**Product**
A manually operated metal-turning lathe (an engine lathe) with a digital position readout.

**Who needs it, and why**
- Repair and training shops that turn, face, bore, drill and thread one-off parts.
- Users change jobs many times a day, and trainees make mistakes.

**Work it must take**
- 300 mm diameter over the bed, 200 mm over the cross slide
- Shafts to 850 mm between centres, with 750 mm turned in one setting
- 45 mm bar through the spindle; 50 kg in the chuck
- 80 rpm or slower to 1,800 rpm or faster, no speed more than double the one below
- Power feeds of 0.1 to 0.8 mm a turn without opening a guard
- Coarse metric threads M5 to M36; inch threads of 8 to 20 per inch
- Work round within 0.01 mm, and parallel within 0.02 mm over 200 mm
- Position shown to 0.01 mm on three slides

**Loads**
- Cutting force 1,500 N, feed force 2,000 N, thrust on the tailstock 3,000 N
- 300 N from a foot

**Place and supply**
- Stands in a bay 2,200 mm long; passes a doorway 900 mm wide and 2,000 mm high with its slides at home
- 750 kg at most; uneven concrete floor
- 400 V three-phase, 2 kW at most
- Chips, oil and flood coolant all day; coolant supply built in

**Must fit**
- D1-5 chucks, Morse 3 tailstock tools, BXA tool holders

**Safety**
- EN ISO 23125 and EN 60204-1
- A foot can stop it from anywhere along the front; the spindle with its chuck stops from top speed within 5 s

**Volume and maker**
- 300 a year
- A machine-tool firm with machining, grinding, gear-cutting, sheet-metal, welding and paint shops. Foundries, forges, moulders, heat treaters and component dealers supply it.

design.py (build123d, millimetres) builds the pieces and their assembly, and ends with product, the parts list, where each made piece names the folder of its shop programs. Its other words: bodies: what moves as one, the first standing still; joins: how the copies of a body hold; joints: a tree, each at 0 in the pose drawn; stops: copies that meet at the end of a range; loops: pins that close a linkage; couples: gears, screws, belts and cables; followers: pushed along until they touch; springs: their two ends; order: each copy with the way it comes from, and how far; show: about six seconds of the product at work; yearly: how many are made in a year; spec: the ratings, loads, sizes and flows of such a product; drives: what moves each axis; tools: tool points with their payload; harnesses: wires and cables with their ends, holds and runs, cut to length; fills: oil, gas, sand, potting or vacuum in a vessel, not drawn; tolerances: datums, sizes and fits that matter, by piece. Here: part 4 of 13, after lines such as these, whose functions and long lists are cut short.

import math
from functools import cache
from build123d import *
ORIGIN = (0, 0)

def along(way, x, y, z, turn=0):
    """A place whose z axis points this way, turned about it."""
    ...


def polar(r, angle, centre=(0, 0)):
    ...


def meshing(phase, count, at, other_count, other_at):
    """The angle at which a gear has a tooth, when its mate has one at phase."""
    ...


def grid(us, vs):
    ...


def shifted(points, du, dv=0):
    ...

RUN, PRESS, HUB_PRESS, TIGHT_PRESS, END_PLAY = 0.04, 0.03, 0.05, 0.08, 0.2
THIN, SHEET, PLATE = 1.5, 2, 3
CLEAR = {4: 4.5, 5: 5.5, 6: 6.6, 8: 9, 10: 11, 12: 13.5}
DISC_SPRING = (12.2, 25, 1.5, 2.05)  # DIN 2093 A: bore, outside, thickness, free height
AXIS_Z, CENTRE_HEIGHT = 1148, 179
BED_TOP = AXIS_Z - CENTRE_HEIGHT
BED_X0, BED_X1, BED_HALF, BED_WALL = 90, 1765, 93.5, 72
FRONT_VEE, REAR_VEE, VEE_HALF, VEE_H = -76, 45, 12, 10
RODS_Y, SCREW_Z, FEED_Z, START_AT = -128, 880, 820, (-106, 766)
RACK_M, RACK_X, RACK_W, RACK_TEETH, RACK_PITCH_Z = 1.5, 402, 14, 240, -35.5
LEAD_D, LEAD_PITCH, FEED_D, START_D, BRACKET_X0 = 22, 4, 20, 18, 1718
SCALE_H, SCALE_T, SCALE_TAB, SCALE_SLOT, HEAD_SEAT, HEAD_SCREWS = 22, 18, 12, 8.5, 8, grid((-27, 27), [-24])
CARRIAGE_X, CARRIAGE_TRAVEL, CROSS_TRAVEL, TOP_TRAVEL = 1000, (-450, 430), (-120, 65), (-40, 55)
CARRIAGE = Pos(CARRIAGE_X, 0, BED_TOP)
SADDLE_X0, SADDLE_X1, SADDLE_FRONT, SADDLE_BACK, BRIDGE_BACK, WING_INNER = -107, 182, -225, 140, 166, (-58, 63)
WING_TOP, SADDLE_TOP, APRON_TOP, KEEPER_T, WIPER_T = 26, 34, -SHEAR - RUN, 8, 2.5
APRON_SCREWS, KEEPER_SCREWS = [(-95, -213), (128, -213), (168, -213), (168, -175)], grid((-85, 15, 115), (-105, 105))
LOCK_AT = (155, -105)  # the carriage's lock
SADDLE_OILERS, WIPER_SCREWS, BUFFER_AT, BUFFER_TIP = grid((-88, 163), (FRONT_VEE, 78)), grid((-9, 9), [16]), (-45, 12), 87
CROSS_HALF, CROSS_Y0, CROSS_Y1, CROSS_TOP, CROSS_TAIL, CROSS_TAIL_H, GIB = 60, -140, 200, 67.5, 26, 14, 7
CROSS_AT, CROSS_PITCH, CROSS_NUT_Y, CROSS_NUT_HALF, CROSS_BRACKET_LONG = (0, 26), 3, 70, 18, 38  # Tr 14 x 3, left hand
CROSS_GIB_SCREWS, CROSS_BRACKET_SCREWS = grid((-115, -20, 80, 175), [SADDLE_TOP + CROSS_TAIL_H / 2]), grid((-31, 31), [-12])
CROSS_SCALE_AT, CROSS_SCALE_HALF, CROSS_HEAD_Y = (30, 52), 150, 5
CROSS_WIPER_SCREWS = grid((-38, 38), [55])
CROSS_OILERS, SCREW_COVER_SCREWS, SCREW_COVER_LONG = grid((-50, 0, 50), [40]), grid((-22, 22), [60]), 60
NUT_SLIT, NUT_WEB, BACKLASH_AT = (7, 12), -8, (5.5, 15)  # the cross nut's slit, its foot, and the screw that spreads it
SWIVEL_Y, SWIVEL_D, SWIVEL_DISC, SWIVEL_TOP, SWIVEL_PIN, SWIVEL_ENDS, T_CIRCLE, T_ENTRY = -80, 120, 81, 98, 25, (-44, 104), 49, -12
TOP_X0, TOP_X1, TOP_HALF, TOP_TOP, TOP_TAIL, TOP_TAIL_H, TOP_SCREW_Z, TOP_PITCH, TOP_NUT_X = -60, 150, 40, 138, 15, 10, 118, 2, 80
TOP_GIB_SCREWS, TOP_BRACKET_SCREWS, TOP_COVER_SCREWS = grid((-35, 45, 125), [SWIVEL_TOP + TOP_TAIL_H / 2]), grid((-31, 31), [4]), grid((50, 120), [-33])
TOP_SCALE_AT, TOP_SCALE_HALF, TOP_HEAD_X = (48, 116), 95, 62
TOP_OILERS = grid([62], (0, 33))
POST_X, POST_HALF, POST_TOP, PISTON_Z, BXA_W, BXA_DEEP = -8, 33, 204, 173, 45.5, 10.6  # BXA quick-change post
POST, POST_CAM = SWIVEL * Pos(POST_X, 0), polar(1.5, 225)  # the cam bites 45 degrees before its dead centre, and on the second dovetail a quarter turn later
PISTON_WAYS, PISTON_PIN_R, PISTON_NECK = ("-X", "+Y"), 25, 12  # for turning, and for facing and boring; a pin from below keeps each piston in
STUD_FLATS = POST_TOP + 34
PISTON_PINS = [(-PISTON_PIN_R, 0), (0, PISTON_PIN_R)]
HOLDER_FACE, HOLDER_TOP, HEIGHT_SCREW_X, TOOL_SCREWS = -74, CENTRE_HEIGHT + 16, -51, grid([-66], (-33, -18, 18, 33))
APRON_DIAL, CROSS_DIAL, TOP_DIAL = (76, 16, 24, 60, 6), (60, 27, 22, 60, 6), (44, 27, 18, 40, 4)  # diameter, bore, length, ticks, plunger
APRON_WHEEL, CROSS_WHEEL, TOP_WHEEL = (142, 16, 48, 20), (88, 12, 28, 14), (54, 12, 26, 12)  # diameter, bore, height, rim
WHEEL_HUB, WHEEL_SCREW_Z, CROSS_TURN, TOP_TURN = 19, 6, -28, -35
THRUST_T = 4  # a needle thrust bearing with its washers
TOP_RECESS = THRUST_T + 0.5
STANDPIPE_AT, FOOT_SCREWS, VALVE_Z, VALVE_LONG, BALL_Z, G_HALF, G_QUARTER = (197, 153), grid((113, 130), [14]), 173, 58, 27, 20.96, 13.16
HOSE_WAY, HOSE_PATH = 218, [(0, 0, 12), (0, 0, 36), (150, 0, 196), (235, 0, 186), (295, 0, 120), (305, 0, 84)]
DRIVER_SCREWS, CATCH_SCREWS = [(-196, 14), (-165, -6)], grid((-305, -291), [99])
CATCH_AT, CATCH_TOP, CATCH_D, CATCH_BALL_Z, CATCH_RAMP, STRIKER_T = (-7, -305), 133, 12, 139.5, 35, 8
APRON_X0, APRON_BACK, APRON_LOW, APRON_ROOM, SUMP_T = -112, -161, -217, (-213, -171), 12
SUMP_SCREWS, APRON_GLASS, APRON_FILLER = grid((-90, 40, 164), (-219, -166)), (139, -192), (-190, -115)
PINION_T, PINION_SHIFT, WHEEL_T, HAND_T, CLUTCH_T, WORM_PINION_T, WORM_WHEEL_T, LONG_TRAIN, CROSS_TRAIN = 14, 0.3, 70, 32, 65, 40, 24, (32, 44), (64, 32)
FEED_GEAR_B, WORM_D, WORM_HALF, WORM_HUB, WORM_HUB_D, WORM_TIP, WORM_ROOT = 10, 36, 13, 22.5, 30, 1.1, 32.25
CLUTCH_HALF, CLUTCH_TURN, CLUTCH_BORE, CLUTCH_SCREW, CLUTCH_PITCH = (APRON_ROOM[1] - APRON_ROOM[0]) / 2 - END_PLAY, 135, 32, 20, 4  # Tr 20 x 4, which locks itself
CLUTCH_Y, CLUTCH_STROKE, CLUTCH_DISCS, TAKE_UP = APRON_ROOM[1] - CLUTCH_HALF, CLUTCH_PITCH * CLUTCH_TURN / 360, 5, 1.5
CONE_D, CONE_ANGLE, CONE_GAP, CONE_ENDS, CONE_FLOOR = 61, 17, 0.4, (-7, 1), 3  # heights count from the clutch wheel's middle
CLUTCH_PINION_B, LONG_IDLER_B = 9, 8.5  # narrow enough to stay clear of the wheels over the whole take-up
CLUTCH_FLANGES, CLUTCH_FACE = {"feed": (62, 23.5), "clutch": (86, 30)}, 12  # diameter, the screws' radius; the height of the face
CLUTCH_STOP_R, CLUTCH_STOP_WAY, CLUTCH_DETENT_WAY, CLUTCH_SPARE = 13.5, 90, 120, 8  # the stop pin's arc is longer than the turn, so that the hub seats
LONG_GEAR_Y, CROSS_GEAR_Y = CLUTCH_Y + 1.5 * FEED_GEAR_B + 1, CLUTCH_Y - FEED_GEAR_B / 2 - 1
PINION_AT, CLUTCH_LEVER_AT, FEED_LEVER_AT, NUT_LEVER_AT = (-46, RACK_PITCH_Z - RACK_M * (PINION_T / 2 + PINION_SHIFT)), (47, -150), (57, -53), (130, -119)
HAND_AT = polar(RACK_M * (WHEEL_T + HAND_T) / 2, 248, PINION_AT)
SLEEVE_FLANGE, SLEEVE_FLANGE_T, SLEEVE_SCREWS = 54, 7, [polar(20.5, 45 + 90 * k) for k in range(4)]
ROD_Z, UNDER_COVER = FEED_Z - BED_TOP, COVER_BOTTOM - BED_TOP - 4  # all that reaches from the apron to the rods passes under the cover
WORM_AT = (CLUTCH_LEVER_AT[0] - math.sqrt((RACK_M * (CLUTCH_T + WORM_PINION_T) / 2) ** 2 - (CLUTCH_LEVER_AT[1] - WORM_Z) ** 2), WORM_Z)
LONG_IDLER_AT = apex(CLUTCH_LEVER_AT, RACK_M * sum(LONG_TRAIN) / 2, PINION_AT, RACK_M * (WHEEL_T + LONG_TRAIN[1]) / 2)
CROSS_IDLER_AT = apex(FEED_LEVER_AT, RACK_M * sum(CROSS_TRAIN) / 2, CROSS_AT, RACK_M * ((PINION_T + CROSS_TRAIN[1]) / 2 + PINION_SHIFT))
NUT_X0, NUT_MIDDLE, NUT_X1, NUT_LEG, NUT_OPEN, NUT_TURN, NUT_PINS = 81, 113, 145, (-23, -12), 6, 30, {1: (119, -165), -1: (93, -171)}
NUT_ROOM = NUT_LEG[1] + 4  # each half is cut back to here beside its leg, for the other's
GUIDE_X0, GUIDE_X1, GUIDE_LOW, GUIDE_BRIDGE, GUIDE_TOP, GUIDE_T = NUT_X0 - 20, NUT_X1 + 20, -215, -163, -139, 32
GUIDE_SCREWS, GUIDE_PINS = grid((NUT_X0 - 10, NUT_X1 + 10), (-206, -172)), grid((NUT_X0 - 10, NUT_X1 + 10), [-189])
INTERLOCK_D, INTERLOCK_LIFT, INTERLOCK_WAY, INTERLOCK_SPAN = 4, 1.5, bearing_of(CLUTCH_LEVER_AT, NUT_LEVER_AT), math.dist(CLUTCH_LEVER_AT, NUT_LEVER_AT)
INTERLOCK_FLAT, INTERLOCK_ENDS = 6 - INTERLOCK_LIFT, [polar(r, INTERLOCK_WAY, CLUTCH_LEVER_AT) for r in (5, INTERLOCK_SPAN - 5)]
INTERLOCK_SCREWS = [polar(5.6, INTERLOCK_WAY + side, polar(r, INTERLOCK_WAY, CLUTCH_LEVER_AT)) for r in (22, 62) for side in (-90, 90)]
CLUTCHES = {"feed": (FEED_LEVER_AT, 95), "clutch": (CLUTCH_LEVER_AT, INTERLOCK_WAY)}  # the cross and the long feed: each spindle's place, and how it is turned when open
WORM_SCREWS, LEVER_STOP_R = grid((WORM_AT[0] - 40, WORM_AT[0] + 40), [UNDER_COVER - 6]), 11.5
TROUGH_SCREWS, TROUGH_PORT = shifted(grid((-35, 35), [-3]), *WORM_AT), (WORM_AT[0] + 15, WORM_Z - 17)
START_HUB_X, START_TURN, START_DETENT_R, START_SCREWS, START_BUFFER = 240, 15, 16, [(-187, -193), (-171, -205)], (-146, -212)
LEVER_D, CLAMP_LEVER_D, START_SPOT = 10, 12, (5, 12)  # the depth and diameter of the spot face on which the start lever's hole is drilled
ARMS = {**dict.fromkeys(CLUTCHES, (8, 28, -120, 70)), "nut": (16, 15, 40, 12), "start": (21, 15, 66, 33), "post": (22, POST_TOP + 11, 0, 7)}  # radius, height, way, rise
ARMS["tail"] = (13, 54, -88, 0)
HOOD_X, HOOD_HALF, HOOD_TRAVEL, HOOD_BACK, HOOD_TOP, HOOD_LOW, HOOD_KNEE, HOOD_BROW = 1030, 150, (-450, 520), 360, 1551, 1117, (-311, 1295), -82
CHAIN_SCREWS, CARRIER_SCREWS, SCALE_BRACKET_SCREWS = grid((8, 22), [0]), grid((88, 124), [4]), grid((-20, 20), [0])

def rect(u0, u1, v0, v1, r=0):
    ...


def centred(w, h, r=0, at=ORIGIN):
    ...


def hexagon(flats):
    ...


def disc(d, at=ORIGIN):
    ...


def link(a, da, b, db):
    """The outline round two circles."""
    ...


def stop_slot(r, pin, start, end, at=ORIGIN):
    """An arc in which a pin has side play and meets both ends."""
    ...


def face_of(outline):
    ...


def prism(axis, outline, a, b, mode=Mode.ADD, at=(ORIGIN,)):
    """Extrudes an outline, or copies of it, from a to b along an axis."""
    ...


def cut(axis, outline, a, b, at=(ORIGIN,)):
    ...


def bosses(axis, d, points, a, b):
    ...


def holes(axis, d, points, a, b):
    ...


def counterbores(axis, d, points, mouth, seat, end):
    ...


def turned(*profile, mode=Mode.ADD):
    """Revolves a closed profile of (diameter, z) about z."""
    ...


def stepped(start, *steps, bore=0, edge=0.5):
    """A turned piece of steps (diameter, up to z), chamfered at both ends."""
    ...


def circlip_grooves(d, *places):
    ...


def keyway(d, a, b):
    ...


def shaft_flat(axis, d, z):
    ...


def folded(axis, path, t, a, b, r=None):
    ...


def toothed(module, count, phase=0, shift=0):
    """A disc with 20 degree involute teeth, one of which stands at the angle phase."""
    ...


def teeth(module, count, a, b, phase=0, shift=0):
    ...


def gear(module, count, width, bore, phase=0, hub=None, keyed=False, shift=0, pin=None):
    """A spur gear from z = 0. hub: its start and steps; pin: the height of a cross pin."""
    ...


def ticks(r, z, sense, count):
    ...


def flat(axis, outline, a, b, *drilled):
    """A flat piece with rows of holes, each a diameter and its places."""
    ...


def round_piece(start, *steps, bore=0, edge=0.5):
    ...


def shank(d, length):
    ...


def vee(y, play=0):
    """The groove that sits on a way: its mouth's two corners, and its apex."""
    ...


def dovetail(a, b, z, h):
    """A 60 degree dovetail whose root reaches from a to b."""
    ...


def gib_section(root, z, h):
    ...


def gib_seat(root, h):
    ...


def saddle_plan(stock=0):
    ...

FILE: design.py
def make_saddle():
    top, shear = SADDLE_TOP + CROSS_TAIL_H, BED_HALF + 1.5
    nut_ends = [CROSS_NUT_Y + travel + side * CROSS_NUT_HALF for travel, side in zip(CROSS_TRAVEL, (-1, 1))]
    with BuildPart() as piece:
        prism("Z", saddle_plan(), APRON_TOP, WING_TOP)
        prism("Z", rect(-CROSS_HALF, CROSS_HALF, SADDLE_FRONT, BRIDGE_BACK), WING_TOP, SADDLE_TOP)
        prism("Y", dovetail(-CROSS_TAIL, CROSS_TAIL, SADDLE_TOP, CROSS_TAIL_H), SADDLE_FRONT, BRIDGE_BACK)
        for section in (rect(-shear, shear, APRON_TOP, 0), rect(-shear, REAR_VEE, 0, 1), vee(FRONT_VEE), rect(REAR_VEE - VEE_HALF - 1, REAR_VEE + VEE_HALF + 1, 0, VEE_H + 1)):
            cut("X", section, SADDLE_X0, SADDLE_X1)
        cut("Z", rect(-13, 13, *nut_ends, 4), CROSS_AT[1] - 11, top)
        cut("Z", rect(PINION_AT[0] - 51, PINION_AT[0] + 51, LONG_GEAR_Y - 13, LONG_GEAR_Y + 5, 5), APRON_TOP, 10)
        cut("Z", rect(FEED_LEVER_AT[0] - 40, FEED_LEVER_AT[0] + 40, CROSS_GEAR_Y - 13, CROSS_GEAR_Y + 14, 5), APRON_TOP, 0)
        cut("Z", rect(-31, 31, CROSS_GEAR_Y - FEED_GEAR_B - END_PLAY, CROSS_GEAR_Y + END_PLAY, 4), APRON_TOP, 18)
        holes("Y", 27, [CROSS_AT], SADDLE_FRONT, CROSS_GEAR_Y + 2)
        holes("Y", 15, [CROSS_AT], SADDLE_FRONT, nut_ends[0] + 1)
        holes("Y", 10, [CROSS_IDLER_AT], SADDLE_FRONT, CROSS_GEAR_Y + 10)
        holes("Y", 6, shifted(CROSS_BRACKET_SCREWS, *CROSS_AT), SADDLE_FRONT, SADDLE_FRONT + 14)
        counterbores("Z", 8, APRON_SCREWS, WING_TOP, WING_TOP - 10, APRON_TOP)
        counterbores("Z", 8, [LOCK_AT], WING_TOP, WING_TOP - 7, APRON_TOP)
        holes("Z", 6, KEEPER_SCREWS, APRON_TOP, APRON_TOP + 17)
        holes("Z", 6, SADDLE_OILERS, 0, WING_TOP)
        for x, deep in ((SADDLE_X0, 10), (SADDLE_X1, -10)):
            holes("X", 4, wiper_screws(), x, x + deep)
        holes("X", 6, DRIVER_SCREWS, SADDLE_X0, SADDLE_X0 + 15)
        holes("X", 6, FOOT_SCREWS, SADDLE_X1 - 15, SADDLE_X1)
        holes("X", 10, [BUFFER_AT], BUFFER_TIP - 62, CROSS_HALF + 1)
        holes("X", 4, shifted(HEAD_SCREWS, CROSS_HEAD_Y, CROSS_SCALE_AT[1]), CROSS_HALF - 16, CROSS_HALF)
        holes("Y", 6, CARRIER_SCREWS, SADDLE_BACK - 17, SADDLE_BACK)
        holes("Y", 6, SCALE_BRACKET_SCREWS, BRIDGE_BACK - 17, BRIDGE_BACK)
        tie_holes("Saddle", (CARRIAGE_X, 0, BED_TOP))
    return piece.part


def wiper_screws():
    return [point for _, y in SADDLE_OILERS[:2] for point in shifted(WIPER_SCREWS, y)]


def make_vee_wiper():
    return flat("X", [(-18, 1), (1 - VEE_HALF, 1), (0, VEE_HALF), (VEE_HALF - 1, 1), (18, 1), (18, 22, 3), (-18, 22, 3)], 0, WIPER_T, (CLEAR[4], WIPER_SCREWS))


def make_flat_wiper():
    return flat("X", [(-15, 0), (15, 0), (15, 22, 3), (-15, 22, 3)], 0, WIPER_T, (CLEAR[4], WIPER_SCREWS))


def make_keeper_strip():
    return flat("Z", rect(SADDLE_X0 + 8, LOCK_AT[0] - 20, -17.5, 17.5), -KEEPER_T, 0, (CLEAR[6], [(x, 0) for x, _ in KEEPER_SCREWS[::2]]))


def make_carriage_lock():
    """Its heel stands on the saddle, and the screw draws its toe up against the shear."""
    with BuildPart() as piece:
        prism("Z", centred(39, 35), -14, 0)
        cut("X", rect(-11, 11, -1, 0), -20, 20)
        holes("Z", 8, [ORIGIN], -14, 0)
    return piece.part


def make_cross_slide():
    with BuildPart() as piece:
        prism("Y", [(-CROSS_HALF, SADDLE_TOP), (CROSS_HALF, SADDLE_TOP), (CROSS_HALF, CROSS_TOP, 2), (-CROSS_HALF, CROSS_TOP, 2)], CROSS_Y0, CROSS_Y1)
        cut("Y", dovetail(-CROSS_TAIL - GIB, CROSS_TAIL + RUN, SADDLE_TOP, CROSS_TAIL_H + 0.5), CROSS_Y0, CROSS_Y1)
        for half, high in ((4.3, 0), (7.5, 6)):
            cut("Z", (disc(2 * (T_CIRCLE + half)) - disc(2 * (T_CIRCLE - half))).face(), CROSS_TOP - 12, CROSS_TOP - high, [(0, SWIVEL_Y)])
        holes("Z", 16, [polar(T_CIRCLE, T_ENTRY, (0, SWIVEL_Y))], SADDLE_TOP, CROSS_TOP)
        holes("Z", 25, [(0, SWIVEL_Y)], SADDLE_TOP, CROSS_TOP)
        cut("Z", stop_slot(SWIVEL_PIN, 6, 90, 270, (0, SWIVEL_Y)), CROSS_TOP - 5, CROSS_TOP)
        counterbores("Z", 8, [(0, CROSS_NUT_Y)], CROSS_TOP, CROSS_TOP - 9, SADDLE_TOP)
        holes("X", 6, CROSS_GIB_SCREWS, -CROSS_HALF, -CROSS_TAIL)
        holes("X", 4, scale_screws(CROSS_SCALE_AT, CROSS_SCALE_HALF), CROSS_HALF - 12, CROSS_HALF)
        holes("Z", 6, CROSS_OILERS, SADDLE_TOP, CROSS_TOP)
        holes("Y", 4, CROSS_WIPER_SCREWS, CROSS_Y0, CROSS_Y0 + 9)
        holes("Y", 4, SCREW_COVER_SCREWS, CROSS_Y1 - 10, CROSS_Y1)
    return piece.part


def make_cross_wiper():
    with BuildPart() as piece:
        prism("Y", rect(2 - CROSS_HALF, CROSS_HALF - 2, SADDLE_TOP, CROSS_TOP - 3, 2), -WIPER_T, 0)
        cut("Y", dovetail(-CROSS_TAIL - 0.2, CROSS_TAIL + 0.2, SADDLE_TOP, CROSS_TAIL_H + 0.7), -WIPER_T, 0)
        holes("Y", CLEAR[4], CROSS_WIPER_SCREWS, -WIPER_T, 0)
    return piece.part


def make_cross_screw_cover():
    """It keeps the chips out of the screw's trough when the slide is drawn back."""
    low = SADDLE_TOP + CROSS_TAIL_H + 1
    with BuildPart() as piece:
        folded("X", [(0, CROSS_TOP - 1), (0, low), (SCREW_COVER_LONG, low)], THIN, -32, 32)
        holes("Y", CLEAR[4], SCREW_COVER_SCREWS, 0, THIN)
    return piece.part


def scale_screws(at, half):
    return shifted([(-half, 0), (half, 0)], *at)


def make_cross_gib():
    with BuildPart() as piece:
        prism("Y", [(-x, z) for x, z in gib_section(CROSS_TAIL, SADDLE_TOP, CROSS_TAIL_H)], CROSS_Y0, CROSS_Y1)
        holes("X", 6.1, CROSS_GIB_SCREWS, -CROSS_HALF, -gib_seat(CROSS_TAIL, CROSS_TAIL_H))
    return piece.part


def make_cross_nut():
    """A set screw spreads its slit, which takes up the backlash."""
    top = SADDLE_TOP + CROSS_TAIL_H + 0.5 - CROSS_AT[1]
    with BuildPart() as piece:
        prism("Z", centred(24, 2 * CROSS_NUT_HALF, 4), -10.5, top)
        holes("Y", 14, [ORIGIN], -CROSS_NUT_HALF, CROSS_NUT_HALF)
        holes("Z", 8, [ORIGIN], top - 14, top)
        cut("X", rect(*NUT_SLIT, NUT_WEB, top), -12, 12)
        holes("Y", 6, [BACKLASH_AT], NUT_SLIT[1], CROSS_NUT_HALF)
    return piece.part


def feed_screw(start, steps, face, ring, wheel):
    """Beyond its bracket's face it has a flat for the handwheel, and a thread whose nut takes the play out of the thrust bearings."""
    d, seat = wheel[1], face + END_PLAY + ring[2]
    thread, end = wheel_thread(face, ring, wheel)
    stepped(start, *steps, (d - RUN, thread - 3), (0.75 * d, thread), (d - RUN, end))
    shaft_flat("Y", d, seat + WHEEL_SCREW_Z)


def wheel_thread(face, ring, wheel):
    nut = face + END_PLAY + ring[2] + WHEEL_HUB
    return nut, nut + wheel[1] / 2 + 2


def make_cross_screw():
    pinion = SADDLE_FRONT - CROSS_GEAR_Y
    with BuildPart() as piece:
        feed_screw(-377, [(14, -150), (9, -142), (11, pinion), (17, -THRUST_T - 4), (24, -THRUST_T)], CROSS_BRACKET_LONG, CROSS_DIAL, CROSS_WHEEL)
        teeth(RACK_M, PINION_T, pinion, pinion + FEED_GEAR_B, apron_phases()["cross screw"] - CROSS_TURN, PINION_SHIFT)
    return piece.part


def make_cross_bracket():
    with BuildPart() as piece:
        with BuildSketch() as flange:
            add(face_of(rect(-42, 42, -24, 7, 4)))
            Circle(20)
            fillet(flange.vertices().filter_by(lambda v: abs(v.Y - 7) < 0.01 and abs(v.X) < 25), 5)
        extrude(amount=12)
        bosses("Z", 40, [ORIGIN], 12, CROSS_BRACKET_LONG)
        holes("Z", 12, [ORIGIN], 0, CROSS_BRACKET_LONG)
        counterbores("Z", 6, CROSS_BRACKET_SCREWS, 12, 6, 0)
    return piece.part


def dial(d, bore, length, count, plunger):
    """A ball plunger drags it along, so that the fingers can set it to zero."""
    with BuildPart() as piece:
        stepped(0, (d, length), bore=bore)
        ticks(d / 2, 0, 1, count)
        holes("Y", plunger, [(0, length / 2)], -d, 0)
    return piece.part


def grip_radius(wheel):
    return (wheel[0] - wheel[3]) / 2


def handwheel(wheel, thread, *sides, ring=None):
    """A dished wheel; its grips are screwed into the rim. On a feed screw its neck carries the dial, and the thrust to the bearing."""
    d, bore, height, rim = wheel
    hub, r = bore + 22, rim / 5
    with BuildPart() as piece:
        turned((bore, 0), (hub, 0), (hub, 12), (d, height - rim, r), (d, height, r), (d - 2 * rim, height, r), (d - 2.4 * rim, height - rim / 2), (hub - 10, 19), (bore, 19))
        if ring:
            stepped(THRUST_T - END_PLAY - ring[2], (ring[1] - RUN, 1), bore=bore)
        holes("Z", thread, [(0, side * grip_radius(wheel)) for side in sides], 0, height)
        holes("Y", 6, [(0, 6)], 0, hub)
    return piece.part


def make_cross_dial():
    return dial(*CROSS_DIAL)


def make_cross_handwheel():
    return handwheel(CROSS_WHEEL, 6, -1, ring=CROSS_DIAL)


def grip(thread, d, length):
    with BuildPart() as piece:
        turned(*shank(thread, 9), (0.75 * d, 0), (d, length, d / 4), (0, length))
    return piece.part


def make_swivel_base():
    with BuildPart() as piece:
        stepped(CROSS_TOP - 9, (25 - RUN, CROSS_TOP), (SWIVEL_D, SWIVEL_DISC), edge=0)
        prism("X", rect(-TOP_HALF, TOP_HALF, SWIVEL_DISC, SWIVEL_TOP), *SWIVEL_ENDS)
        prism("X", dovetail(-TOP_TAIL, TOP_TAIL, SWIVEL_TOP, TOP_TAIL_H), *SWIVEL_ENDS)
        cut("Z", centred(15, 8.2, 3), CROSS_TOP, SWIVEL_DISC, grid([0], (-T_CIRCLE, T_CIRCLE)))
        holes("Z", 6, [(-SWIVEL_PIN, 0)], CROSS_TOP, CROSS_TOP + 18)
        holes("Z", 12, [(TOP_NUT_X, 0)], SWIVEL_DISC, TOP_SCREW_Z)
        holes("Y", 4, shifted(HEAD_SCREWS, TOP_HEAD_X, TOP_SCALE_AT[1]), -TOP_HALF, 16 - TOP_HALF)
        ticks(SWIVEL_D / 2, CROSS_TOP, 1, 72)
    return piece.part


def make_t_bolt():
    """The flats of its neck stand in the T-slot and in the swivel base."""
    with BuildPart() as piece:
        stepped(-5, (14, 0), (12, 10), (8, 28))
        cut("Z", centred(16, 4), 0, 10, [(0, -6), (0, 6)])
    return piece.part


def make_top_slide():
    with BuildPart() as piece:
        prism("X", [(-TOP_HALF, SWIVEL_TOP), (TOP_HALF, SWIVEL_TOP), (TOP_HALF, TOP_TOP, 2), (-TOP_HALF, TOP_TOP, 2)], TOP_X0, TOP_X1)
        cut("X", dovetail(-TOP_TAIL - RUN, TOP_TAIL + GIB, SWIVEL_TOP, TOP_TAIL_H + 0.5), TOP_X0, TOP_X1)
        cut("Z", rect(TOP_NUT_X - 10 - TOP_TRAVEL[1], TOP_X1 + 10, -11, 11, 8), SWIVEL_TOP, TOP_SCREW_Z + 10)
        holes("Z", 14, [(POST_X, 0)], SWIVEL_TOP, TOP_TOP)
        holes("Y", 6, TOP_GIB_SCREWS, TOP_TAIL, TOP_HALF)
        holes("X", 5, shifted(TOP_BRACKET_SCREWS, 0, TOP_SCREW_Z), TOP_X1 - 18, TOP_X1)
        holes("Y", 4, scale_screws(TOP_SCALE_AT, TOP_SCALE_HALF), -TOP_HALF, 12 - TOP_HALF)
        holes("Z", 4, TOP_COVER_SCREWS, TOP_TOP - 10, TOP_TOP)
        holes("Z", 6, TOP_OILERS, SWIVEL_TOP, TOP_TOP)
    return piece.part


def make_top_gib():
    with BuildPart() as piece:
        prism("X", gib_section(TOP_TAIL, SWIVEL_TOP, TOP_TAIL_H), TOP_X0, TOP_X1)
        holes("Y", 6.1, TOP_GIB_SCREWS, gib_seat(TOP_TAIL, TOP_TAIL_H), TOP_HALF)
    return piece.part


def make_top_nut():
    seat = SWIVEL_TOP + TOP_TAIL_H
    with BuildPart() as piece:
        stepped(seat - 14, (12 + PRESS, seat), (20, TOP_SCREW_Z + 9))
        holes("X", 10, [(0, TOP_SCREW_Z)], -10, 10)
    return piece.part


def make_top_screw():
    collar = TOP_NUT_X + 10 - TOP_TRAVEL[0]
    with BuildPart() as piece:
        feed_screw(18, [(10, collar - 3), (7.4, collar), (19, TOP_X1 + TOP_RECESS - THRUST_T)], TOP_X1 + 12, TOP_DIAL, TOP_WHEEL)
    return piece.part


def make_top_bracket():
    with BuildPart() as piece:
        prism("Z", rect(-TOP_HALF, TOP_HALF, -16, TOP_TOP - TOP_SCREW_Z, 2), 0, 12)
        holes("Z", 27, [ORIGIN], 0, TOP_RECESS)
        holes("Z", TOP_WHEEL[1], [ORIGIN], 0, 12)
        counterbores("Z", 5, TOP_BRACKET_SCREWS, 12, 6.5, 0)
    return piece.part


def make_top_dial():
    return dial(*TOP_DIAL)


def make_top_handwheel():
    return handwheel(TOP_WHEEL, 6, -1, 1, ring=TOP_DIAL)


def make_top_scale_cover():
    front = -TOP_HALF - SCALE_T - 3
    with BuildPart() as piece:
        folded("X", [(-26, TOP_TOP + THIN), (front, TOP_TOP + THIN), (front, TOP_SCALE_AT[1] - SCALE_H / 2)], THIN, TOP_X0, TOP_X1)
        cut("Z", rect(TOP_X0 - 5, POST_X + POST_HALF + 3, -POST_HALF - 3, 0, 2), TOP_TOP, TOP_TOP + THIN)
        holes("Z", CLEAR[4], TOP_COVER_SCREWS, TOP_TOP, TOP_TOP + THIN)
    return piece.part


def bxa(play=0):
    """The post's dovetail, in plan."""
    root = BXA_W / 2 + play - BXA_DEEP * math.tan(math.radians(30))
    return [(-x, y) for y, x in dovetail(-root, root, POST_HALF, BXA_DEEP + play)]


def facing_bxa():
    """The second dovetail, a quarter turn on."""
    return [(y, -x) for x, y in bxa()]


def make_toolpost():
    with BuildPart() as piece:
        prism("Z", centred(2 * POST_HALF, 2 * POST_HALF), TOP_TOP, POST_TOP)
        for tail in (bxa(), facing_bxa()):
            prism("Z", tail, TOP_TOP, POST_TOP)
        holes("Z", 32, [ORIGIN], TOP_TOP + 10, POST_TOP)
        holes("Z", 14.5, [ORIGIN], TOP_TOP, POST_TOP)
        holes("X", 16, [(0, PISTON_Z)], -POST_HALF - BXA_DEEP, 0)
        holes("Y", 16, [(0, PISTON_Z)], 0, POST_HALF + BXA_DEEP)
        holes("Z", 4, PISTON_PINS, TOP_TOP, PISTON_Z)
    return piece.part


def make_toolpost_stud():
    """Its collar holds the post down, and the cam turns on it. Two flats take an 8 mm spanner."""
    with BuildPart() as piece:
        stepped(TOP_TOP - 20, (14, TOP_TOP + 10), (30, TOP_TOP + 16), (20 - RUN, POST_TOP + 22 + END_PLAY), (9.5, POST_TOP + 25), (12, STUD_FLATS + 5))
        for side in (-1, 1):
            cut("Z", rect(4 * side, 7 * side, -7, 7), STUD_FLATS, STUD_FLATS + 5)
    return piece.part


def arm(name):
    """Where a lever leaves its hub."""
    r, z, way, rise = ARMS[name]
    return Rot(0, 0, way) * Pos(r, 0, z) * Rot(0, 90 - rise, 0)


def lever_hole(name, deep=12, d=LEVER_D):
    with Locations(arm(name) * Pos(0, 0, -deep)):
        Cylinder(d / 2, deep + 8, align=(Align.CENTER, Align.CENTER, Align.MIN), mode=Mode.SUBTRACT)


def make_toolpost_cam():
    with BuildPart() as piece:
        stepped(TOP_TOP + 16, (32 - RUN, PISTON_Z - 9), (24, PISTON_Z + 9), (32 - RUN, POST_TOP + END_PLAY), (44, POST_TOP + 22))
        bosses("Z", 28, [POST_CAM], PISTON_Z - 9, PISTON_Z + 9)
        holes("Z", 20, [ORIGIN], TOP_TOP, POST_TOP + 22)
        lever_hole("post", 16, CLAMP_LEVER_D)
    return piece.part

def make_toolpost_piston():
    return round_piece(14 - POST_CAM[0], (16 - RUN, PISTON_PIN_R - 2.5), (PISTON_NECK, PISTON_PIN_R + 2.3), (16 - RUN, POST_HALF + BXA_DEEP + RUN))


def lever(length, d=LEVER_D):
    """It stands in its hub with its full section."""
    return round_piece(-10, (d - RUN, length), (6.2, length + 2), (8, length + 12))


def make_toolpost_lever():
    return lever(170, CLAMP_LEVER_D)


def make_short_lever():
    return lever(14)


def make_long_lever():
    return lever(66)


def make_lever_grip():
    with BuildPart() as piece:
        turned((8, 0), (15, 0), (25, 48, 7), (0, 48), (0, 14), (8, 14))
    return piece.part


def make_ball_knob():
    with BuildPart() as piece:
        with Locations((0, 0, 15)):
            Sphere(17)
        holes("Z", 34, [ORIGIN], -3, 0)
        holes("Z", 8, [ORIGIN], 0, 14)
    return piece.part


def make_tool_holder():
    low = CENTRE_HEIGHT - 28
    with BuildPart() as piece:
        prism("Z", rect(HOLDER_FACE, -POST_HALF - 0.5, -42, 42), low, HOLDER_TOP)
        cut("Z", bxa(RUN), low, HOLDER_TOP)
        cut("Y", rect(HOLDER_FACE, HOLDER_FACE + 16, CENTRE_HEIGHT - 16, CENTRE_HEIGHT + 2), -42, 42)
        holes("Z", 8, TOOL_SCREWS, CENTRE_HEIGHT, HOLDER_TOP)
        holes("Z", 8, [(HEIGHT_SCREW_X, 0)], HOLDER_TOP - 19, HOLDER_TOP)
    return piece.part


def make_turning_tool():
    with BuildPart() as piece:
        prism("Z", [(-16, -42), (0, -42), (0, 56), (-13, 68), (-16, 56)], -16, 0)
        cut("X", [(68, -1), (64, -16), (70, -16)], -16, 0)
    return piece.part


def make_height_nut():
    return round_piece(0, (26, 6), bore=8)


def make_hood_driver():
    outline = [(-207, APRON_TOP + 1), (-155, APRON_TOP + 1), (-160, 40, 20), (-190, 72, 30), (-284, 84, 6), (-284, 107, 3), (-312, 107, 3), (-312, 65, 8), (-213, 48, 14)]
    return flat("X", outline, -10, 0, (CLEAR[6], DRIVER_SCREWS), (5, CATCH_SCREWS))


def make_hood_catch():
    with BuildPart() as piece:
        prism("Y", [(-16, 92), (-10, 92), (-10, 107.5), (2, 107.5), (2, CATCH_TOP, 2), (-16, CATCH_TOP, 2)], -314, -282)
        holes("X", CLEAR[5], CATCH_SCREWS, -16, -10)
        holes("Z", CATCH_D + 0.1, [CATCH_AT], CATCH_TOP - 22, CATCH_TOP)
    return piece.part


def make_hood_catch_bolt():
    with BuildPart() as piece:
        stepped(CATCH_TOP - 16, (CATCH_D, CATCH_BALL_Z), edge=0)
        with Locations((0, 0, CATCH_BALL_Z)):
            Sphere(CATCH_D / 2, arc_size1=0, align=(Align.CENTER, Align.CENTER, Align.MIN))
    return piece.part


def make_hood_striker():
    """It hangs in the hood's corner. The catch's sprung bolt rides up either end and snaps into the notch, 4 deep, so that the saddle takes the hood along."""
    slope, edge, low = math.radians(CATCH_RAMP), HOOD_LOW - BED_TOP - 0.5, CATCH_BALL_Z + 2
    notch = CATCH_BALL_Z + CATCH_D / 2 / math.cos(slope)
    half = (notch - low) / math.tan(slope)
    return flat("Y", [(-21, edge), (-21, edge - 1.5), (-10, low), (-half, low), (0, notch, 1), (half, low), (10, low), (21, edge - 1.5), (21, edge + 13, 2), (-3, edge + 13, 2), (-3, edge)], 0, STRIKER_T)


def make_standpipe_foot():
    with BuildPart() as piece:
        prism("Z", [(SADDLE_X1, 104), (SADDLE_X1 + 30, 104, 3), (SADDLE_X1 + 30, 171, 6), (SADDLE_X1, 171, 6)], 2, 32)
        holes("Z", G_HALF, [STANDPIPE_AT], 2, 32)
        holes("X", CLEAR[6], FOOT_SCREWS, SADDLE_X1, SADDLE_X1 + 30)
    return piece.part


def make_standpipe():
    return round_piece(18, (G_HALF, 33), (21.3, VALVE_Z - 2), (G_HALF, VALVE_Z + 12), bore=14.9)


def make_coolant_valve():
    with BuildPart() as piece:
        prism("Z", hexagon(25), 0, 14)
        prism("Z", centred(30, 30, 4), 14, 42)
        prism("Z", hexagon(21), 42, VALVE_LONG)
        for d, a, b in ((G_HALF, 0, 13), (8, 0, VALVE_LONG), (G_QUARTER, VALVE_LONG - 12, VALVE_LONG)):
            holes("Z", d, [ORIGIN], a, b)
        holes("Y", 18, [(0, BALL_Z)], -9, 9)
        holes("Y", 8, [(0, BALL_Z)], -15, 0)
        cut("Y", stop_slot(9, 3, 90, 180, (0, BALL_Z)), -15, -12)
    return piece.part


def make_valve_ball():
    with BuildPart() as piece:
        bosses("Y", 18 - RUN, [(0, BALL_Z)], RUN - 9, 9 - RUN)
        bosses("Y", 8 - RUN, [(0, BALL_Z)], -17, 0)
        prism("Y", centred(10, 44, 4, (0, BALL_Z)), -28, -16)
        bosses("Y", 3, [(0, BALL_Z + 9)], -17, -12.5)
        holes("Z", 8, [ORIGIN], 0, VALVE_LONG)
    return piece.part


def make_hose_socket():
    with BuildPart() as piece:
        stepped(-10, (G_QUARTER, 0), (20, 11.8), bore=6.4)
        holes("Z", 11, [ORIGIN], 2, 12)
    return piece.part


def make_coolant_hose():
    with BuildPart() as piece:
        with BuildLine() as path:
            FilletPolyline((0, 0, 2), *HOSE_PATH[1:], radius=50)
        for d, mode in ((11, Mode.ADD), (6.4, Mode.SUBTRACT)):
            with BuildSketch(Plane.XY.offset(2)):
                Circle(d / 2)
            sweep(path=path.wire(), mode=mode)
            if mode == Mode.ADD:
                with Locations(*[path.wire().location_at(s, position_mode=PositionMode.LENGTH) for s in range(18, int(path.wire().length) - 18, 16)]):
                    Cone(8.5, 6, 13)
    return piece.part


# ---- Apron

def on_apron(at, y=SADDLE_FRONT, turn=0):
    return CARRIAGE * along("-Y", at[0], y, at[1], turn)


@cache
def apron_phases():
    """The angle at which each gear has a tooth, seen from the front."""
    past_gap = (CARRIAGE_X + PINION_AT[0] - RACK_X) / (RACK_M * math.pi)
    phases = {"pinion": 90 + 360 * past_gap / PINION_T, "wheel": 0, "worm pinion": 0, "cross screw": 0}
    gears = {"wheel": (WHEEL_T, PINION_AT), "hand": (HAND_T, HAND_AT), "long idler": (LONG_TRAIN[1], LONG_IDLER_AT), "long pinion": (LONG_TRAIN[0], CLUTCH_LEVER_AT),
             "worm pinion": (WORM_PINION_T, WORM_AT), "long wheel": (CLUTCH_T, CLUTCH_LEVER_AT), "cross wheel": (CLUTCH_T, FEED_LEVER_AT), "cross screw": (PINION_T, CROSS_AT),
             "cross idler": (CROSS_TRAIN[1], CROSS_IDLER_AT), "cross pinion": (CROSS_TRAIN[0], FEED_LEVER_AT)}
    for train in (("wheel", "hand"), ("wheel", "long idler", "long pinion"), ("worm pinion", "long wheel", "cross wheel"), ("cross screw", "cross idler", "cross pinion")):
        for a, b in zip(train, train[1:]):
            phases[b] = meshing(phases[a], *gears[a], *gears[b])
    return phases


@cache
def apron_room(over=0):
    front, back = APRON_ROOM
    left, right, ledge = APRON_X0 + 9, 157, front + 10
    plan = [(left, back, 3), (left, ledge, 3), (-84, ledge, 3), (-84, front, 3), (116, front, 3), (116, ledge, 3), (right, ledge, 3), (right, back, 3)]
    return flat("Z", plan, APRON_LOW - over, APRON_TOP + over)


def nut_slot(side):
    x, z = NUT_PINS[side]
    return centred(6.4, NUT_OPEN + 6.4, 3.2, (x, z - side * NUT_OPEN / 2))


def flange_screws(name, way=90):
    """The two cap screws of a clutch's flange; its jack screws stand at way 0."""
    return [polar(CLUTCH_FLANGES[name][1], way + turn) for turn in (0, 180)]


def make_apron():
    front, back = APRON_ROOM[0] + 12, APRON_ROOM[1] - 1
    with BuildPart() as piece:
        prism("Y", rect(APRON_X0, SADDLE_X1, APRON_LOW, APRON_TOP), SADDLE_FRONT, APRON_BACK)
        add(apron_room(), mode=Mode.SUBTRACT)
        for d, points in ((16, [PINION_AT, HAND_AT, WORM_AT, APRON_GLASS]), (CLUTCH_BORE, [FEED_LEVER_AT, CLUTCH_LEVER_AT]), (12, [NUT_LEVER_AT]),
                          *[(6, shifted(flange_screws(name), *at)) for name, (at, _) in CLUTCHES.items()]):
            holes("Y", d, points, SADDLE_FRONT, front)
        for d, points in ((24, [PINION_AT]), (16, [HAND_AT, WORM_AT]), (12, [FEED_LEVER_AT, CLUTCH_LEVER_AT, NUT_LEVER_AT]), (10, [LONG_IDLER_AT, *GUIDE_PINS]),
                          (6, WORM_SCREWS + GUIDE_SCREWS + TROUGH_SCREWS + shifted(SLEEVE_SCREWS, *PINION_AT)), (7, [TROUGH_PORT]), (5, INTERLOCK_SCREWS)):
            holes("Y", d, points, back, APRON_BACK)
        for side in NUT_PINS:
            cut("Y", nut_slot(side), back, APRON_BACK)
        cut("Y", link(INTERLOCK_ENDS[0], INTERLOCK_D, INTERLOCK_ENDS[1], INTERLOCK_D), APRON_BACK - INTERLOCK_D, APRON_BACK)
        cut("Y", stop_slot(LEVER_STOP_R, 4, 180 - NUT_TURN, 180, NUT_LEVER_AT), SADDLE_FRONT, SADDLE_FRONT + 4)
        holes("Y", 2, [polar(LEVER_STOP_R, -90 - end, NUT_LEVER_AT) for end in (0, NUT_TURN)], SADDLE_FRONT, SADDLE_FRONT + 3)
        holes("Z", 8, APRON_SCREWS, APRON_TOP - 22, APRON_TOP)
        holes("Z", 5, SUMP_SCREWS, APRON_LOW, APRON_LOW + 12)
        holes("X", 6, START_SCREWS, SADDLE_X1 - 11, SADDLE_X1)
        holes("X", 12, [APRON_FILLER], SADDLE_X1 - 26, SADDLE_X1)
    return piece.part


def make_apron_sump():
    return flat("Z", rect(APRON_X0, SADDLE_X1, SADDLE_FRONT - 3, APRON_BACK + 4, 4), -SUMP_T, 0, (CLEAR[5], SUMP_SCREWS))


def make_apron_plate():
    return flat("Z", centred(26, 50, 3), 0, 1)


def make_pinion_sleeve():
    """It reaches over the leadscrew's cover to the rack. Its spigot locates it, and its flange takes the feed force into the apron's back."""
    flange = -APRON_BACK - SLEEVE_FLANGE_T
    with BuildPart() as piece:
        stepped(100, (26, flange), (SLEEVE_FLANGE, -APRON_BACK), (24 - RUN / 2, -APRON_ROOM[1]), bore=16)
        fillet(piece.edges().filter_by(GeomType.CIRCLE).filter_by_position(Axis.Z, flange, flange).sort_by(SortBy.RADIUS)[0], 2)
        holes("Z", CLEAR[6], SLEEVE_SCREWS, flange, -APRON_BACK)
    return piece.part


def make_rack_pinion():
    with BuildPart() as piece:
        stepped(BED_WALL + RACK_W, (18, 100 - END_PLAY), (16 - RUN, -SADDLE_FRONT), edge=0)
        teeth(RACK_M, PINION_T, BED_WALL + 1, BED_WALL + RACK_W, apron_phases()["pinion"] - 90, PINION_SHIFT)
        holes("X", 4, [(0, 17 - LONG_GEAR_Y)], -9, 9)
    return piece.part


def pinned_gear(count, phase, hub_start):
    return gear(RACK_M, count, FEED_GEAR_B, 16, apron_phases()[phase] - 90, (hub_start, (28, 24)), pin=17)


def make_rack_wheel():
    return pinned_gear(WHEEL_T, "wheel", LONG_GEAR_Y - APRON_ROOM[1] + END_PLAY)


def make_handwheel_pinion():
    return pinned_gear(HAND_T, "hand", LONG_GEAR_Y - APRON_ROOM[1] + END_PLAY)


def make_worm_pinion():
    return pinned_gear(WORM_PINION_T, "worm pinion", 0)


def make_handwheel_shaft():
    with BuildPart() as piece:
        stepped(-APRON_BACK - 4, (16 - RUN, APRON_DIAL[2] + 28 - SADDLE_FRONT), edge=1)
        circlip_grooves(16, -APRON_BACK - 1 - END_PLAY)
        shaft_flat("X", 16, END_PLAY + APRON_DIAL[2] + WHEEL_SCREW_Z - SADDLE_FRONT)
        holes("X", 4, [(0, 17 - LONG_GEAR_Y)], -9, 9)
    return piece.part


def make_apron_dial():
    return dial(*APRON_DIAL)


def make_apron_handwheel():
    return handwheel(APRON_WHEEL, 8, -1)


def worm_blank():
    """Both ends are chamfered down to the hub, so that the thread runs out blunt."""
    d = WORM_D + 2 * RACK_M
    full = WORM_HALF - (d - WORM_HUB_D) / 2
    return [(WORM_HUB_D, -WORM_HALF), (d, -full), (d, full), (WORM_HUB_D, WORM_HALF)]


def make_feed_worm():
    lead, tip = RACK_M * math.pi, WORM_D / 2 + RACK_M
    wide = WORM_TIP / 2 + (tip + 0.5 - WORM_ROOT / 2) * math.tan(math.radians(20))
    with BuildPart() as turn:
        with BuildSketch(Plane.XZ):
            add(face_of([(WORM_ROOT / 2, -WORM_TIP / 2), (tip + 0.5, -wide), (tip + 0.5, wide), (WORM_ROOT / 2, WORM_TIP / 2)]))
        sweep(path=Edge.make_helix(lead, lead, WORM_D / 2), is_frenet=True)
    with BuildPart() as piece:
        turned((FEED_D, -WORM_HUB), (WORM_HUB_D, -WORM_HUB), *worm_blank(), (WORM_HUB_D, WORM_HUB), (FEED_D, WORM_HUB))
        for k in range(-4, 3):
            add(Pos(0, 0, (k + 0.5) * lead) * turn.part, mode=Mode.SUBTRACT)
        keyway(FEED_D, -WORM_HUB, WORM_HUB)
    return piece.part


def make_worm_bracket():
    """Its two eyes reach up inside the cover, and take the worm along the feed rod."""
    back, inner, top, low = APRON_BACK - RODS_Y, WORM_HUB + END_PLAY, UNDER_COVER - ROD_Z, -21.5
    with BuildPart() as piece:
        prism("X", [(back, low), (16, low, 18), (16, 16, 14), (-16, 16, 12), (-16, top, 10.5), (back, top)], -47, 47)
        for x0, x1 in ((-60, -inner - 10), (-inner, inner), (inner + 10, 60)):
            cut("Z", rect(x0, x1, back + 11, 20), low, 16)
        holes("X", FEED_D + 0.5, [ORIGIN], -45, 45)
        holes("Y", CLEAR[6], shifted(WORM_SCREWS, -WORM_AT[0], -ROD_Z), back, back + 11)
    return piece.part


def make_worm_trough():
    """A port in the apron's wall fills it from the sump; the worm wheel dips in and carries the oil up to the worm."""
    x, z = WORM_AT
    with BuildPart() as piece:
        prism("Y", rect(x - 43, x + 43, z - 28, z + 14), APRON_BACK, APRON_BACK + 11)
        prism("Y", rect(x - 27, x + 27, z - 28, z + 14), APRON_BACK, RODS_Y + 10.5)
        cut("Y", rect(x - 22, x + 22, z - 23, z + 30, 8), APRON_BACK, RODS_Y + 6.5)
        holes("Y", CLEAR[6], TROUGH_SCREWS, APRON_BACK, APRON_BACK + 11)
    return piece.part


def make_worm_wheel():
    twist = math.degrees(FEED_GEAR_B * 2 / WORM_D / WORM_WHEEL_T)
    with BuildPart() as piece:
        add(Solid.extrude_linear_with_rotation(toothed(RACK_M, WORM_WHEEL_T, -90 / WORM_WHEEL_T - twist / 2), (0, 0, 0), (0, 0, FEED_GEAR_B), twist))
        bosses("Z", 28, [ORIGIN], FEED_GEAR_B, 24)
        holes("Z", 16, [ORIGIN], 0, 24)
        holes("X", 4, [(0, 17)], -15, 15)
    return piece.part


def make_worm_shaft():
    wheel = -RODS_Y - FEED_GEAR_B / 2
    with BuildPart() as piece:
        stepped(wheel, (16 - RUN, wheel + 24), (24, -APRON_BACK - END_PLAY), (16 - RUN, 3 - SADDLE_FRONT))
        circlip_grooves(16, END_PLAY - SADDLE_FRONT)
        holes("X", 4, [(0, wheel + 17), (0, 17 - CLUTCH_Y - FEED_GEAR_B / 2)], -9, 9)
    return piece.part


def clutch_cone(end, gap=0):
    """The cone of a feed clutch, or with a gap its seat, as (diameter, z). At 17 degrees a side it frees itself."""
    flank = [(CONE_D - 2 * (z - gap) * math.tan(math.radians(CONE_ANGLE)), z) for z in (CONE_ENDS[0], end)]
    return [(0, CONE_ENDS[0]), *flank, (0, end)]


def make_clutch_wheel():
    with BuildPart() as piece:
        teeth(RACK_M, CLUTCH_T, -FEED_GEAR_B / 2, FEED_GEAR_B / 2)
        stepped(0, (68, CONE_FLOOR + 4), (22, CLUTCH_HALF - THRUST_T), edge=0)
        turned(*clutch_cone(CONE_FLOOR, CONE_GAP), mode=Mode.SUBTRACT)
        holes("Z", 12.05, [ORIGIN], 0, CLUTCH_HALF)
    return piece.part


def clutch_pinion(count, length):
    with BuildPart() as piece:
        teeth(RACK_M, count, CONE_ENDS[0] - CLUTCH_PINION_B, CONE_ENDS[0])
        stepped(-length, (22, CONE_ENDS[0]), (28 + HUB_PRESS, CONE_ENDS[1]), edge=0)
        holes("Z", 12.05, [ORIGIN], -length, CONE_ENDS[1])
    return piece.part


def make_clutch_cone():
    with BuildPart() as piece:
        turned(*clutch_cone(CONE_ENDS[1]))
        holes("Z", 28, [ORIGIN], *CONE_ENDS)
    return piece.part


def make_long_feed_pinion():
    return clutch_pinion(LONG_TRAIN[0], CLUTCH_HALF)


def make_cross_feed_pinion():
    return clutch_pinion(CROSS_TRAIN[0], CLUTCH_HALF - THRUST_T)


def make_long_feed_idler():
    return gear(RACK_M, LONG_TRAIN[1], LONG_IDLER_B, 10.1, apron_phases()["long idler"], (LONG_GEAR_Y - APRON_ROOM[1] + END_PLAY, (20, 0)))


def make_long_idler_stud():
    head = LONG_IDLER_B + END_PLAY - LONG_GEAR_Y
    return round_piece(-APRON_BACK, (10 - RUN, head), (13, head + 1.5))


def make_cross_feed_idler():
    return gear(RACK_M, CROSS_TRAIN[1], FEED_GEAR_B, 10.05, apron_phases()["cross idler"])


def half_nut(side):
    """The upper (1) or lower (-1) half, about its own thread. The two legs stand side by side, and reach down out of the leadscrew's cover."""
    centre, (front, back), wall = SCREW_Z - BED_TOP + side * NUT_OPEN, NUT_LEG, APRON_BACK + RUN - RODS_Y
    foot, knee, (x, z) = GUIDE_LOW + NUT_OPEN * (side > 0) - centre, UNDER_COVER - NUT_OPEN * (side < 0) - centre, NUT_PINS[side]
    jaw = [(back, 3, 5), (16, 3), (16, 18), (-12, 18), (front, 7)] if side > 0 else [(back, -20, 5), (16, -20), (16, -3), (front, -3)]
    with BuildPart() as piece:
        prism("X", [(wall, foot), (back, foot), *jaw, (front, knee, 5), (wall, knee)], NUT_X0, NUT_X1)
        cut("X", rect(wall, NUT_ROOM, foot, 20), NUT_MIDDLE + side * RUN, NUT_X0 if side > 0 else NUT_X1)
        holes("X", LEAD_D, [ORIGIN], NUT_X0, NUT_X1)
        holes("Y", 6, [(x, z - centre)], wall, back)
    return piece.part


def make_upper_half_nut():
    return half_nut(1)


def make_lower_half_nut():
    return half_nut(-1)


def make_half_nut_guide():
    """Its cheeks reach up between the cover and the feed rod, and two dowels take the leadscrew's thrust."""
    with BuildPart() as piece:
        prism("Y", rect(GUIDE_X0, GUIDE_X1, GUIDE_LOW, GUIDE_TOP), APRON_BACK, APRON_BACK + 20)
        prism("Y", rect(GUIDE_X0, GUIDE_X1, GUIDE_LOW, GUIDE_BRIDGE), APRON_BACK, APRON_BACK + GUIDE_T)
        cut("Z", rect(NUT_X0 - RUN, NUT_X1 + RUN, APRON_BACK, RODS_Y + NUT_LEG[1] + RUN), GUIDE_LOW, GUIDE_TOP)
        cut("X", rect(APRON_BACK, RODS_Y + NUT_LEG[0], UNDER_COVER, GUIDE_TOP), GUIDE_X0, GUIDE_X1)
        for d, points in ((CLEAR[6], GUIDE_SCREWS), (10, GUIDE_PINS)):
            holes("Y", d, points, APRON_BACK, RODS_Y)
    return piece.part


def make_half_nut_cam():
    with BuildPart() as piece:
        prism("Z", [(-14, 18, 14), (*polar(78, 222), 8), (*polar(76, 272), 8), (25, -62, 10), (18, 14, 14)], 0, 4.5)
        bosses("Z", 26, [ORIGIN], 4.5, 31.6)
        with BuildSketch():
            for side, (x, z) in NUT_PINS.items():
                pins = [Vector(x - NUT_LEVER_AT[0], z - NUT_LEVER_AT[1] - side * NUT_OPEN * t).rotate(Axis.Z, NUT_TURN * t) for t in (0, 0.5, 1)]
                SlotArc(Edge.make_three_point_arc(*pins), 6.2)
        extrude(amount=5, mode=Mode.SUBTRACT)
        holes("Z", 12, [ORIGIN], 0, 32)
        holes("Y", 4, [(0, 20)], -14, 14)
    return piece.part


def clutch_heights():
    """Along a clutch's spindle, from the apron's face: its tail, its shoulder on the springs, the end of its thread, and its hub's face."""
    hub = CLUTCH_FACE + CLUTCH_STROKE
    return SADDLE_FRONT - APRON_BACK, SADDLE_FRONT - CLUTCH_Y + CLUTCH_HALF + CLUTCH_DISCS * DISC_SPRING[3], hub - 4.5, hub


def make_clutch_spindle():
    """It screws into its flange, and presses the cones together through the disc springs and a thrust bearing, so that their drag can't undo it.

    While the long feed is open, the flat on the tail makes room for the interlock pin."""
    tail, shoulder, relief, hub = clutch_heights()
    with BuildPart() as piece:
        stepped(tail, (12 - RUN, shoulder), (15, hub), (34, 28))
        turned((0, shoulder), (16, shoulder), (CLUTCH_SCREW, shoulder + 1), (CLUTCH_SCREW, relief), (0, relief))
        cut("X", rect(-6, 6, tail, tail + INTERLOCK_D + CLUTCH_STROKE + TAKE_UP + END_PLAY), INTERLOCK_FLAT, 6)
        holes("Z", 4, [polar(CLUTCH_STOP_R, CLUTCH_STOP_WAY)], hub, hub + 7.5)
        holes("Z", 4, [polar(CLUTCH_STOP_R, CLUTCH_DETENT_WAY)], hub, hub + 10)
        lever_hole("clutch")
    return piece.part


def make_interlock_pin():
    """It lies in a groove in the apron's back, between flats on the long feed's spindle and the half nuts' shaft. Whichever turns first pushes it against the other, which then can't."""
    return round_piece(INTERLOCK_FLAT + END_PLAY, (INTERLOCK_D - 0.1, INTERLOCK_SPAN - INTERLOCK_FLAT - INTERLOCK_LIFT - END_PLAY), edge=0.5)


def clutch_flange(name):
    """The nut of a clutch's spindle. Its spigot slides in the apron's wall; the stop pin, and behind it the detent's plunger, run in the arc."""
    turn = CLUTCHES[name][1]
    with BuildPart() as piece:
        stepped(-8, (CLUTCH_BORE - RUN, TAKE_UP), (CLUTCH_FLANGES[name][0], CLUTCH_FACE), bore=CLUTCH_SCREW, edge=1)
        holes("Z", DISC_SPRING[1] + 1, [ORIGIN], -8, -2)
        counterbores("Z", 6, flange_screws(name), CLUTCH_FACE, 5.5, 0)
        holes("Z", 6, flange_screws(name, 0), 0, CLUTCH_FACE)
        cut("Z", stop_slot(CLUTCH_STOP_R, 4, turn + CLUTCH_STOP_WAY - CLUTCH_TURN - CLUTCH_SPARE, turn + CLUTCH_STOP_WAY), CLUTCH_FACE - 4, CLUTCH_FACE)
        holes("Z", 1.5, [polar(CLUTCH_STOP_R, turn + CLUTCH_DETENT_WAY)], CLUTCH_FACE - 3, CLUTCH_FACE)
    return piece.part


def make_feed_flange():
    return clutch_flange("feed")


def make_clutch_flange():
    return clutch_flange("clutch")


def nut_shaft_flat():
    """What is cut off the tail of the half nuts' shaft, on the side of the interlock pin."""
    return [polar(v, INTERLOCK_WAY - 90, polar(u, INTERLOCK_WAY + 180)) for u, v, _ in rect(INTERLOCK_FLAT, 8, -6, 6)]


def make_nut_lever_hub():
    tail = SADDLE_FRONT - APRON_BACK
    with BuildPart() as piece:
        stepped(tail, (12 - RUN, END_PLAY), (32, 28))
        holes("Z", 4, [(-LEVER_STOP_R, 0)], 0, 8)
        holes("Z", 4, [(0, -LEVER_STOP_R)], 0, 12)
        holes("Y", 4, [(0, SADDLE_FRONT - APRON_ROOM[1] + END_PLAY + 20)], -7, 7)
        cut("Z", nut_shaft_flat(), tail, tail + INTERLOCK_D + END_PLAY)
        lever_hole("nut")
    return piece.part
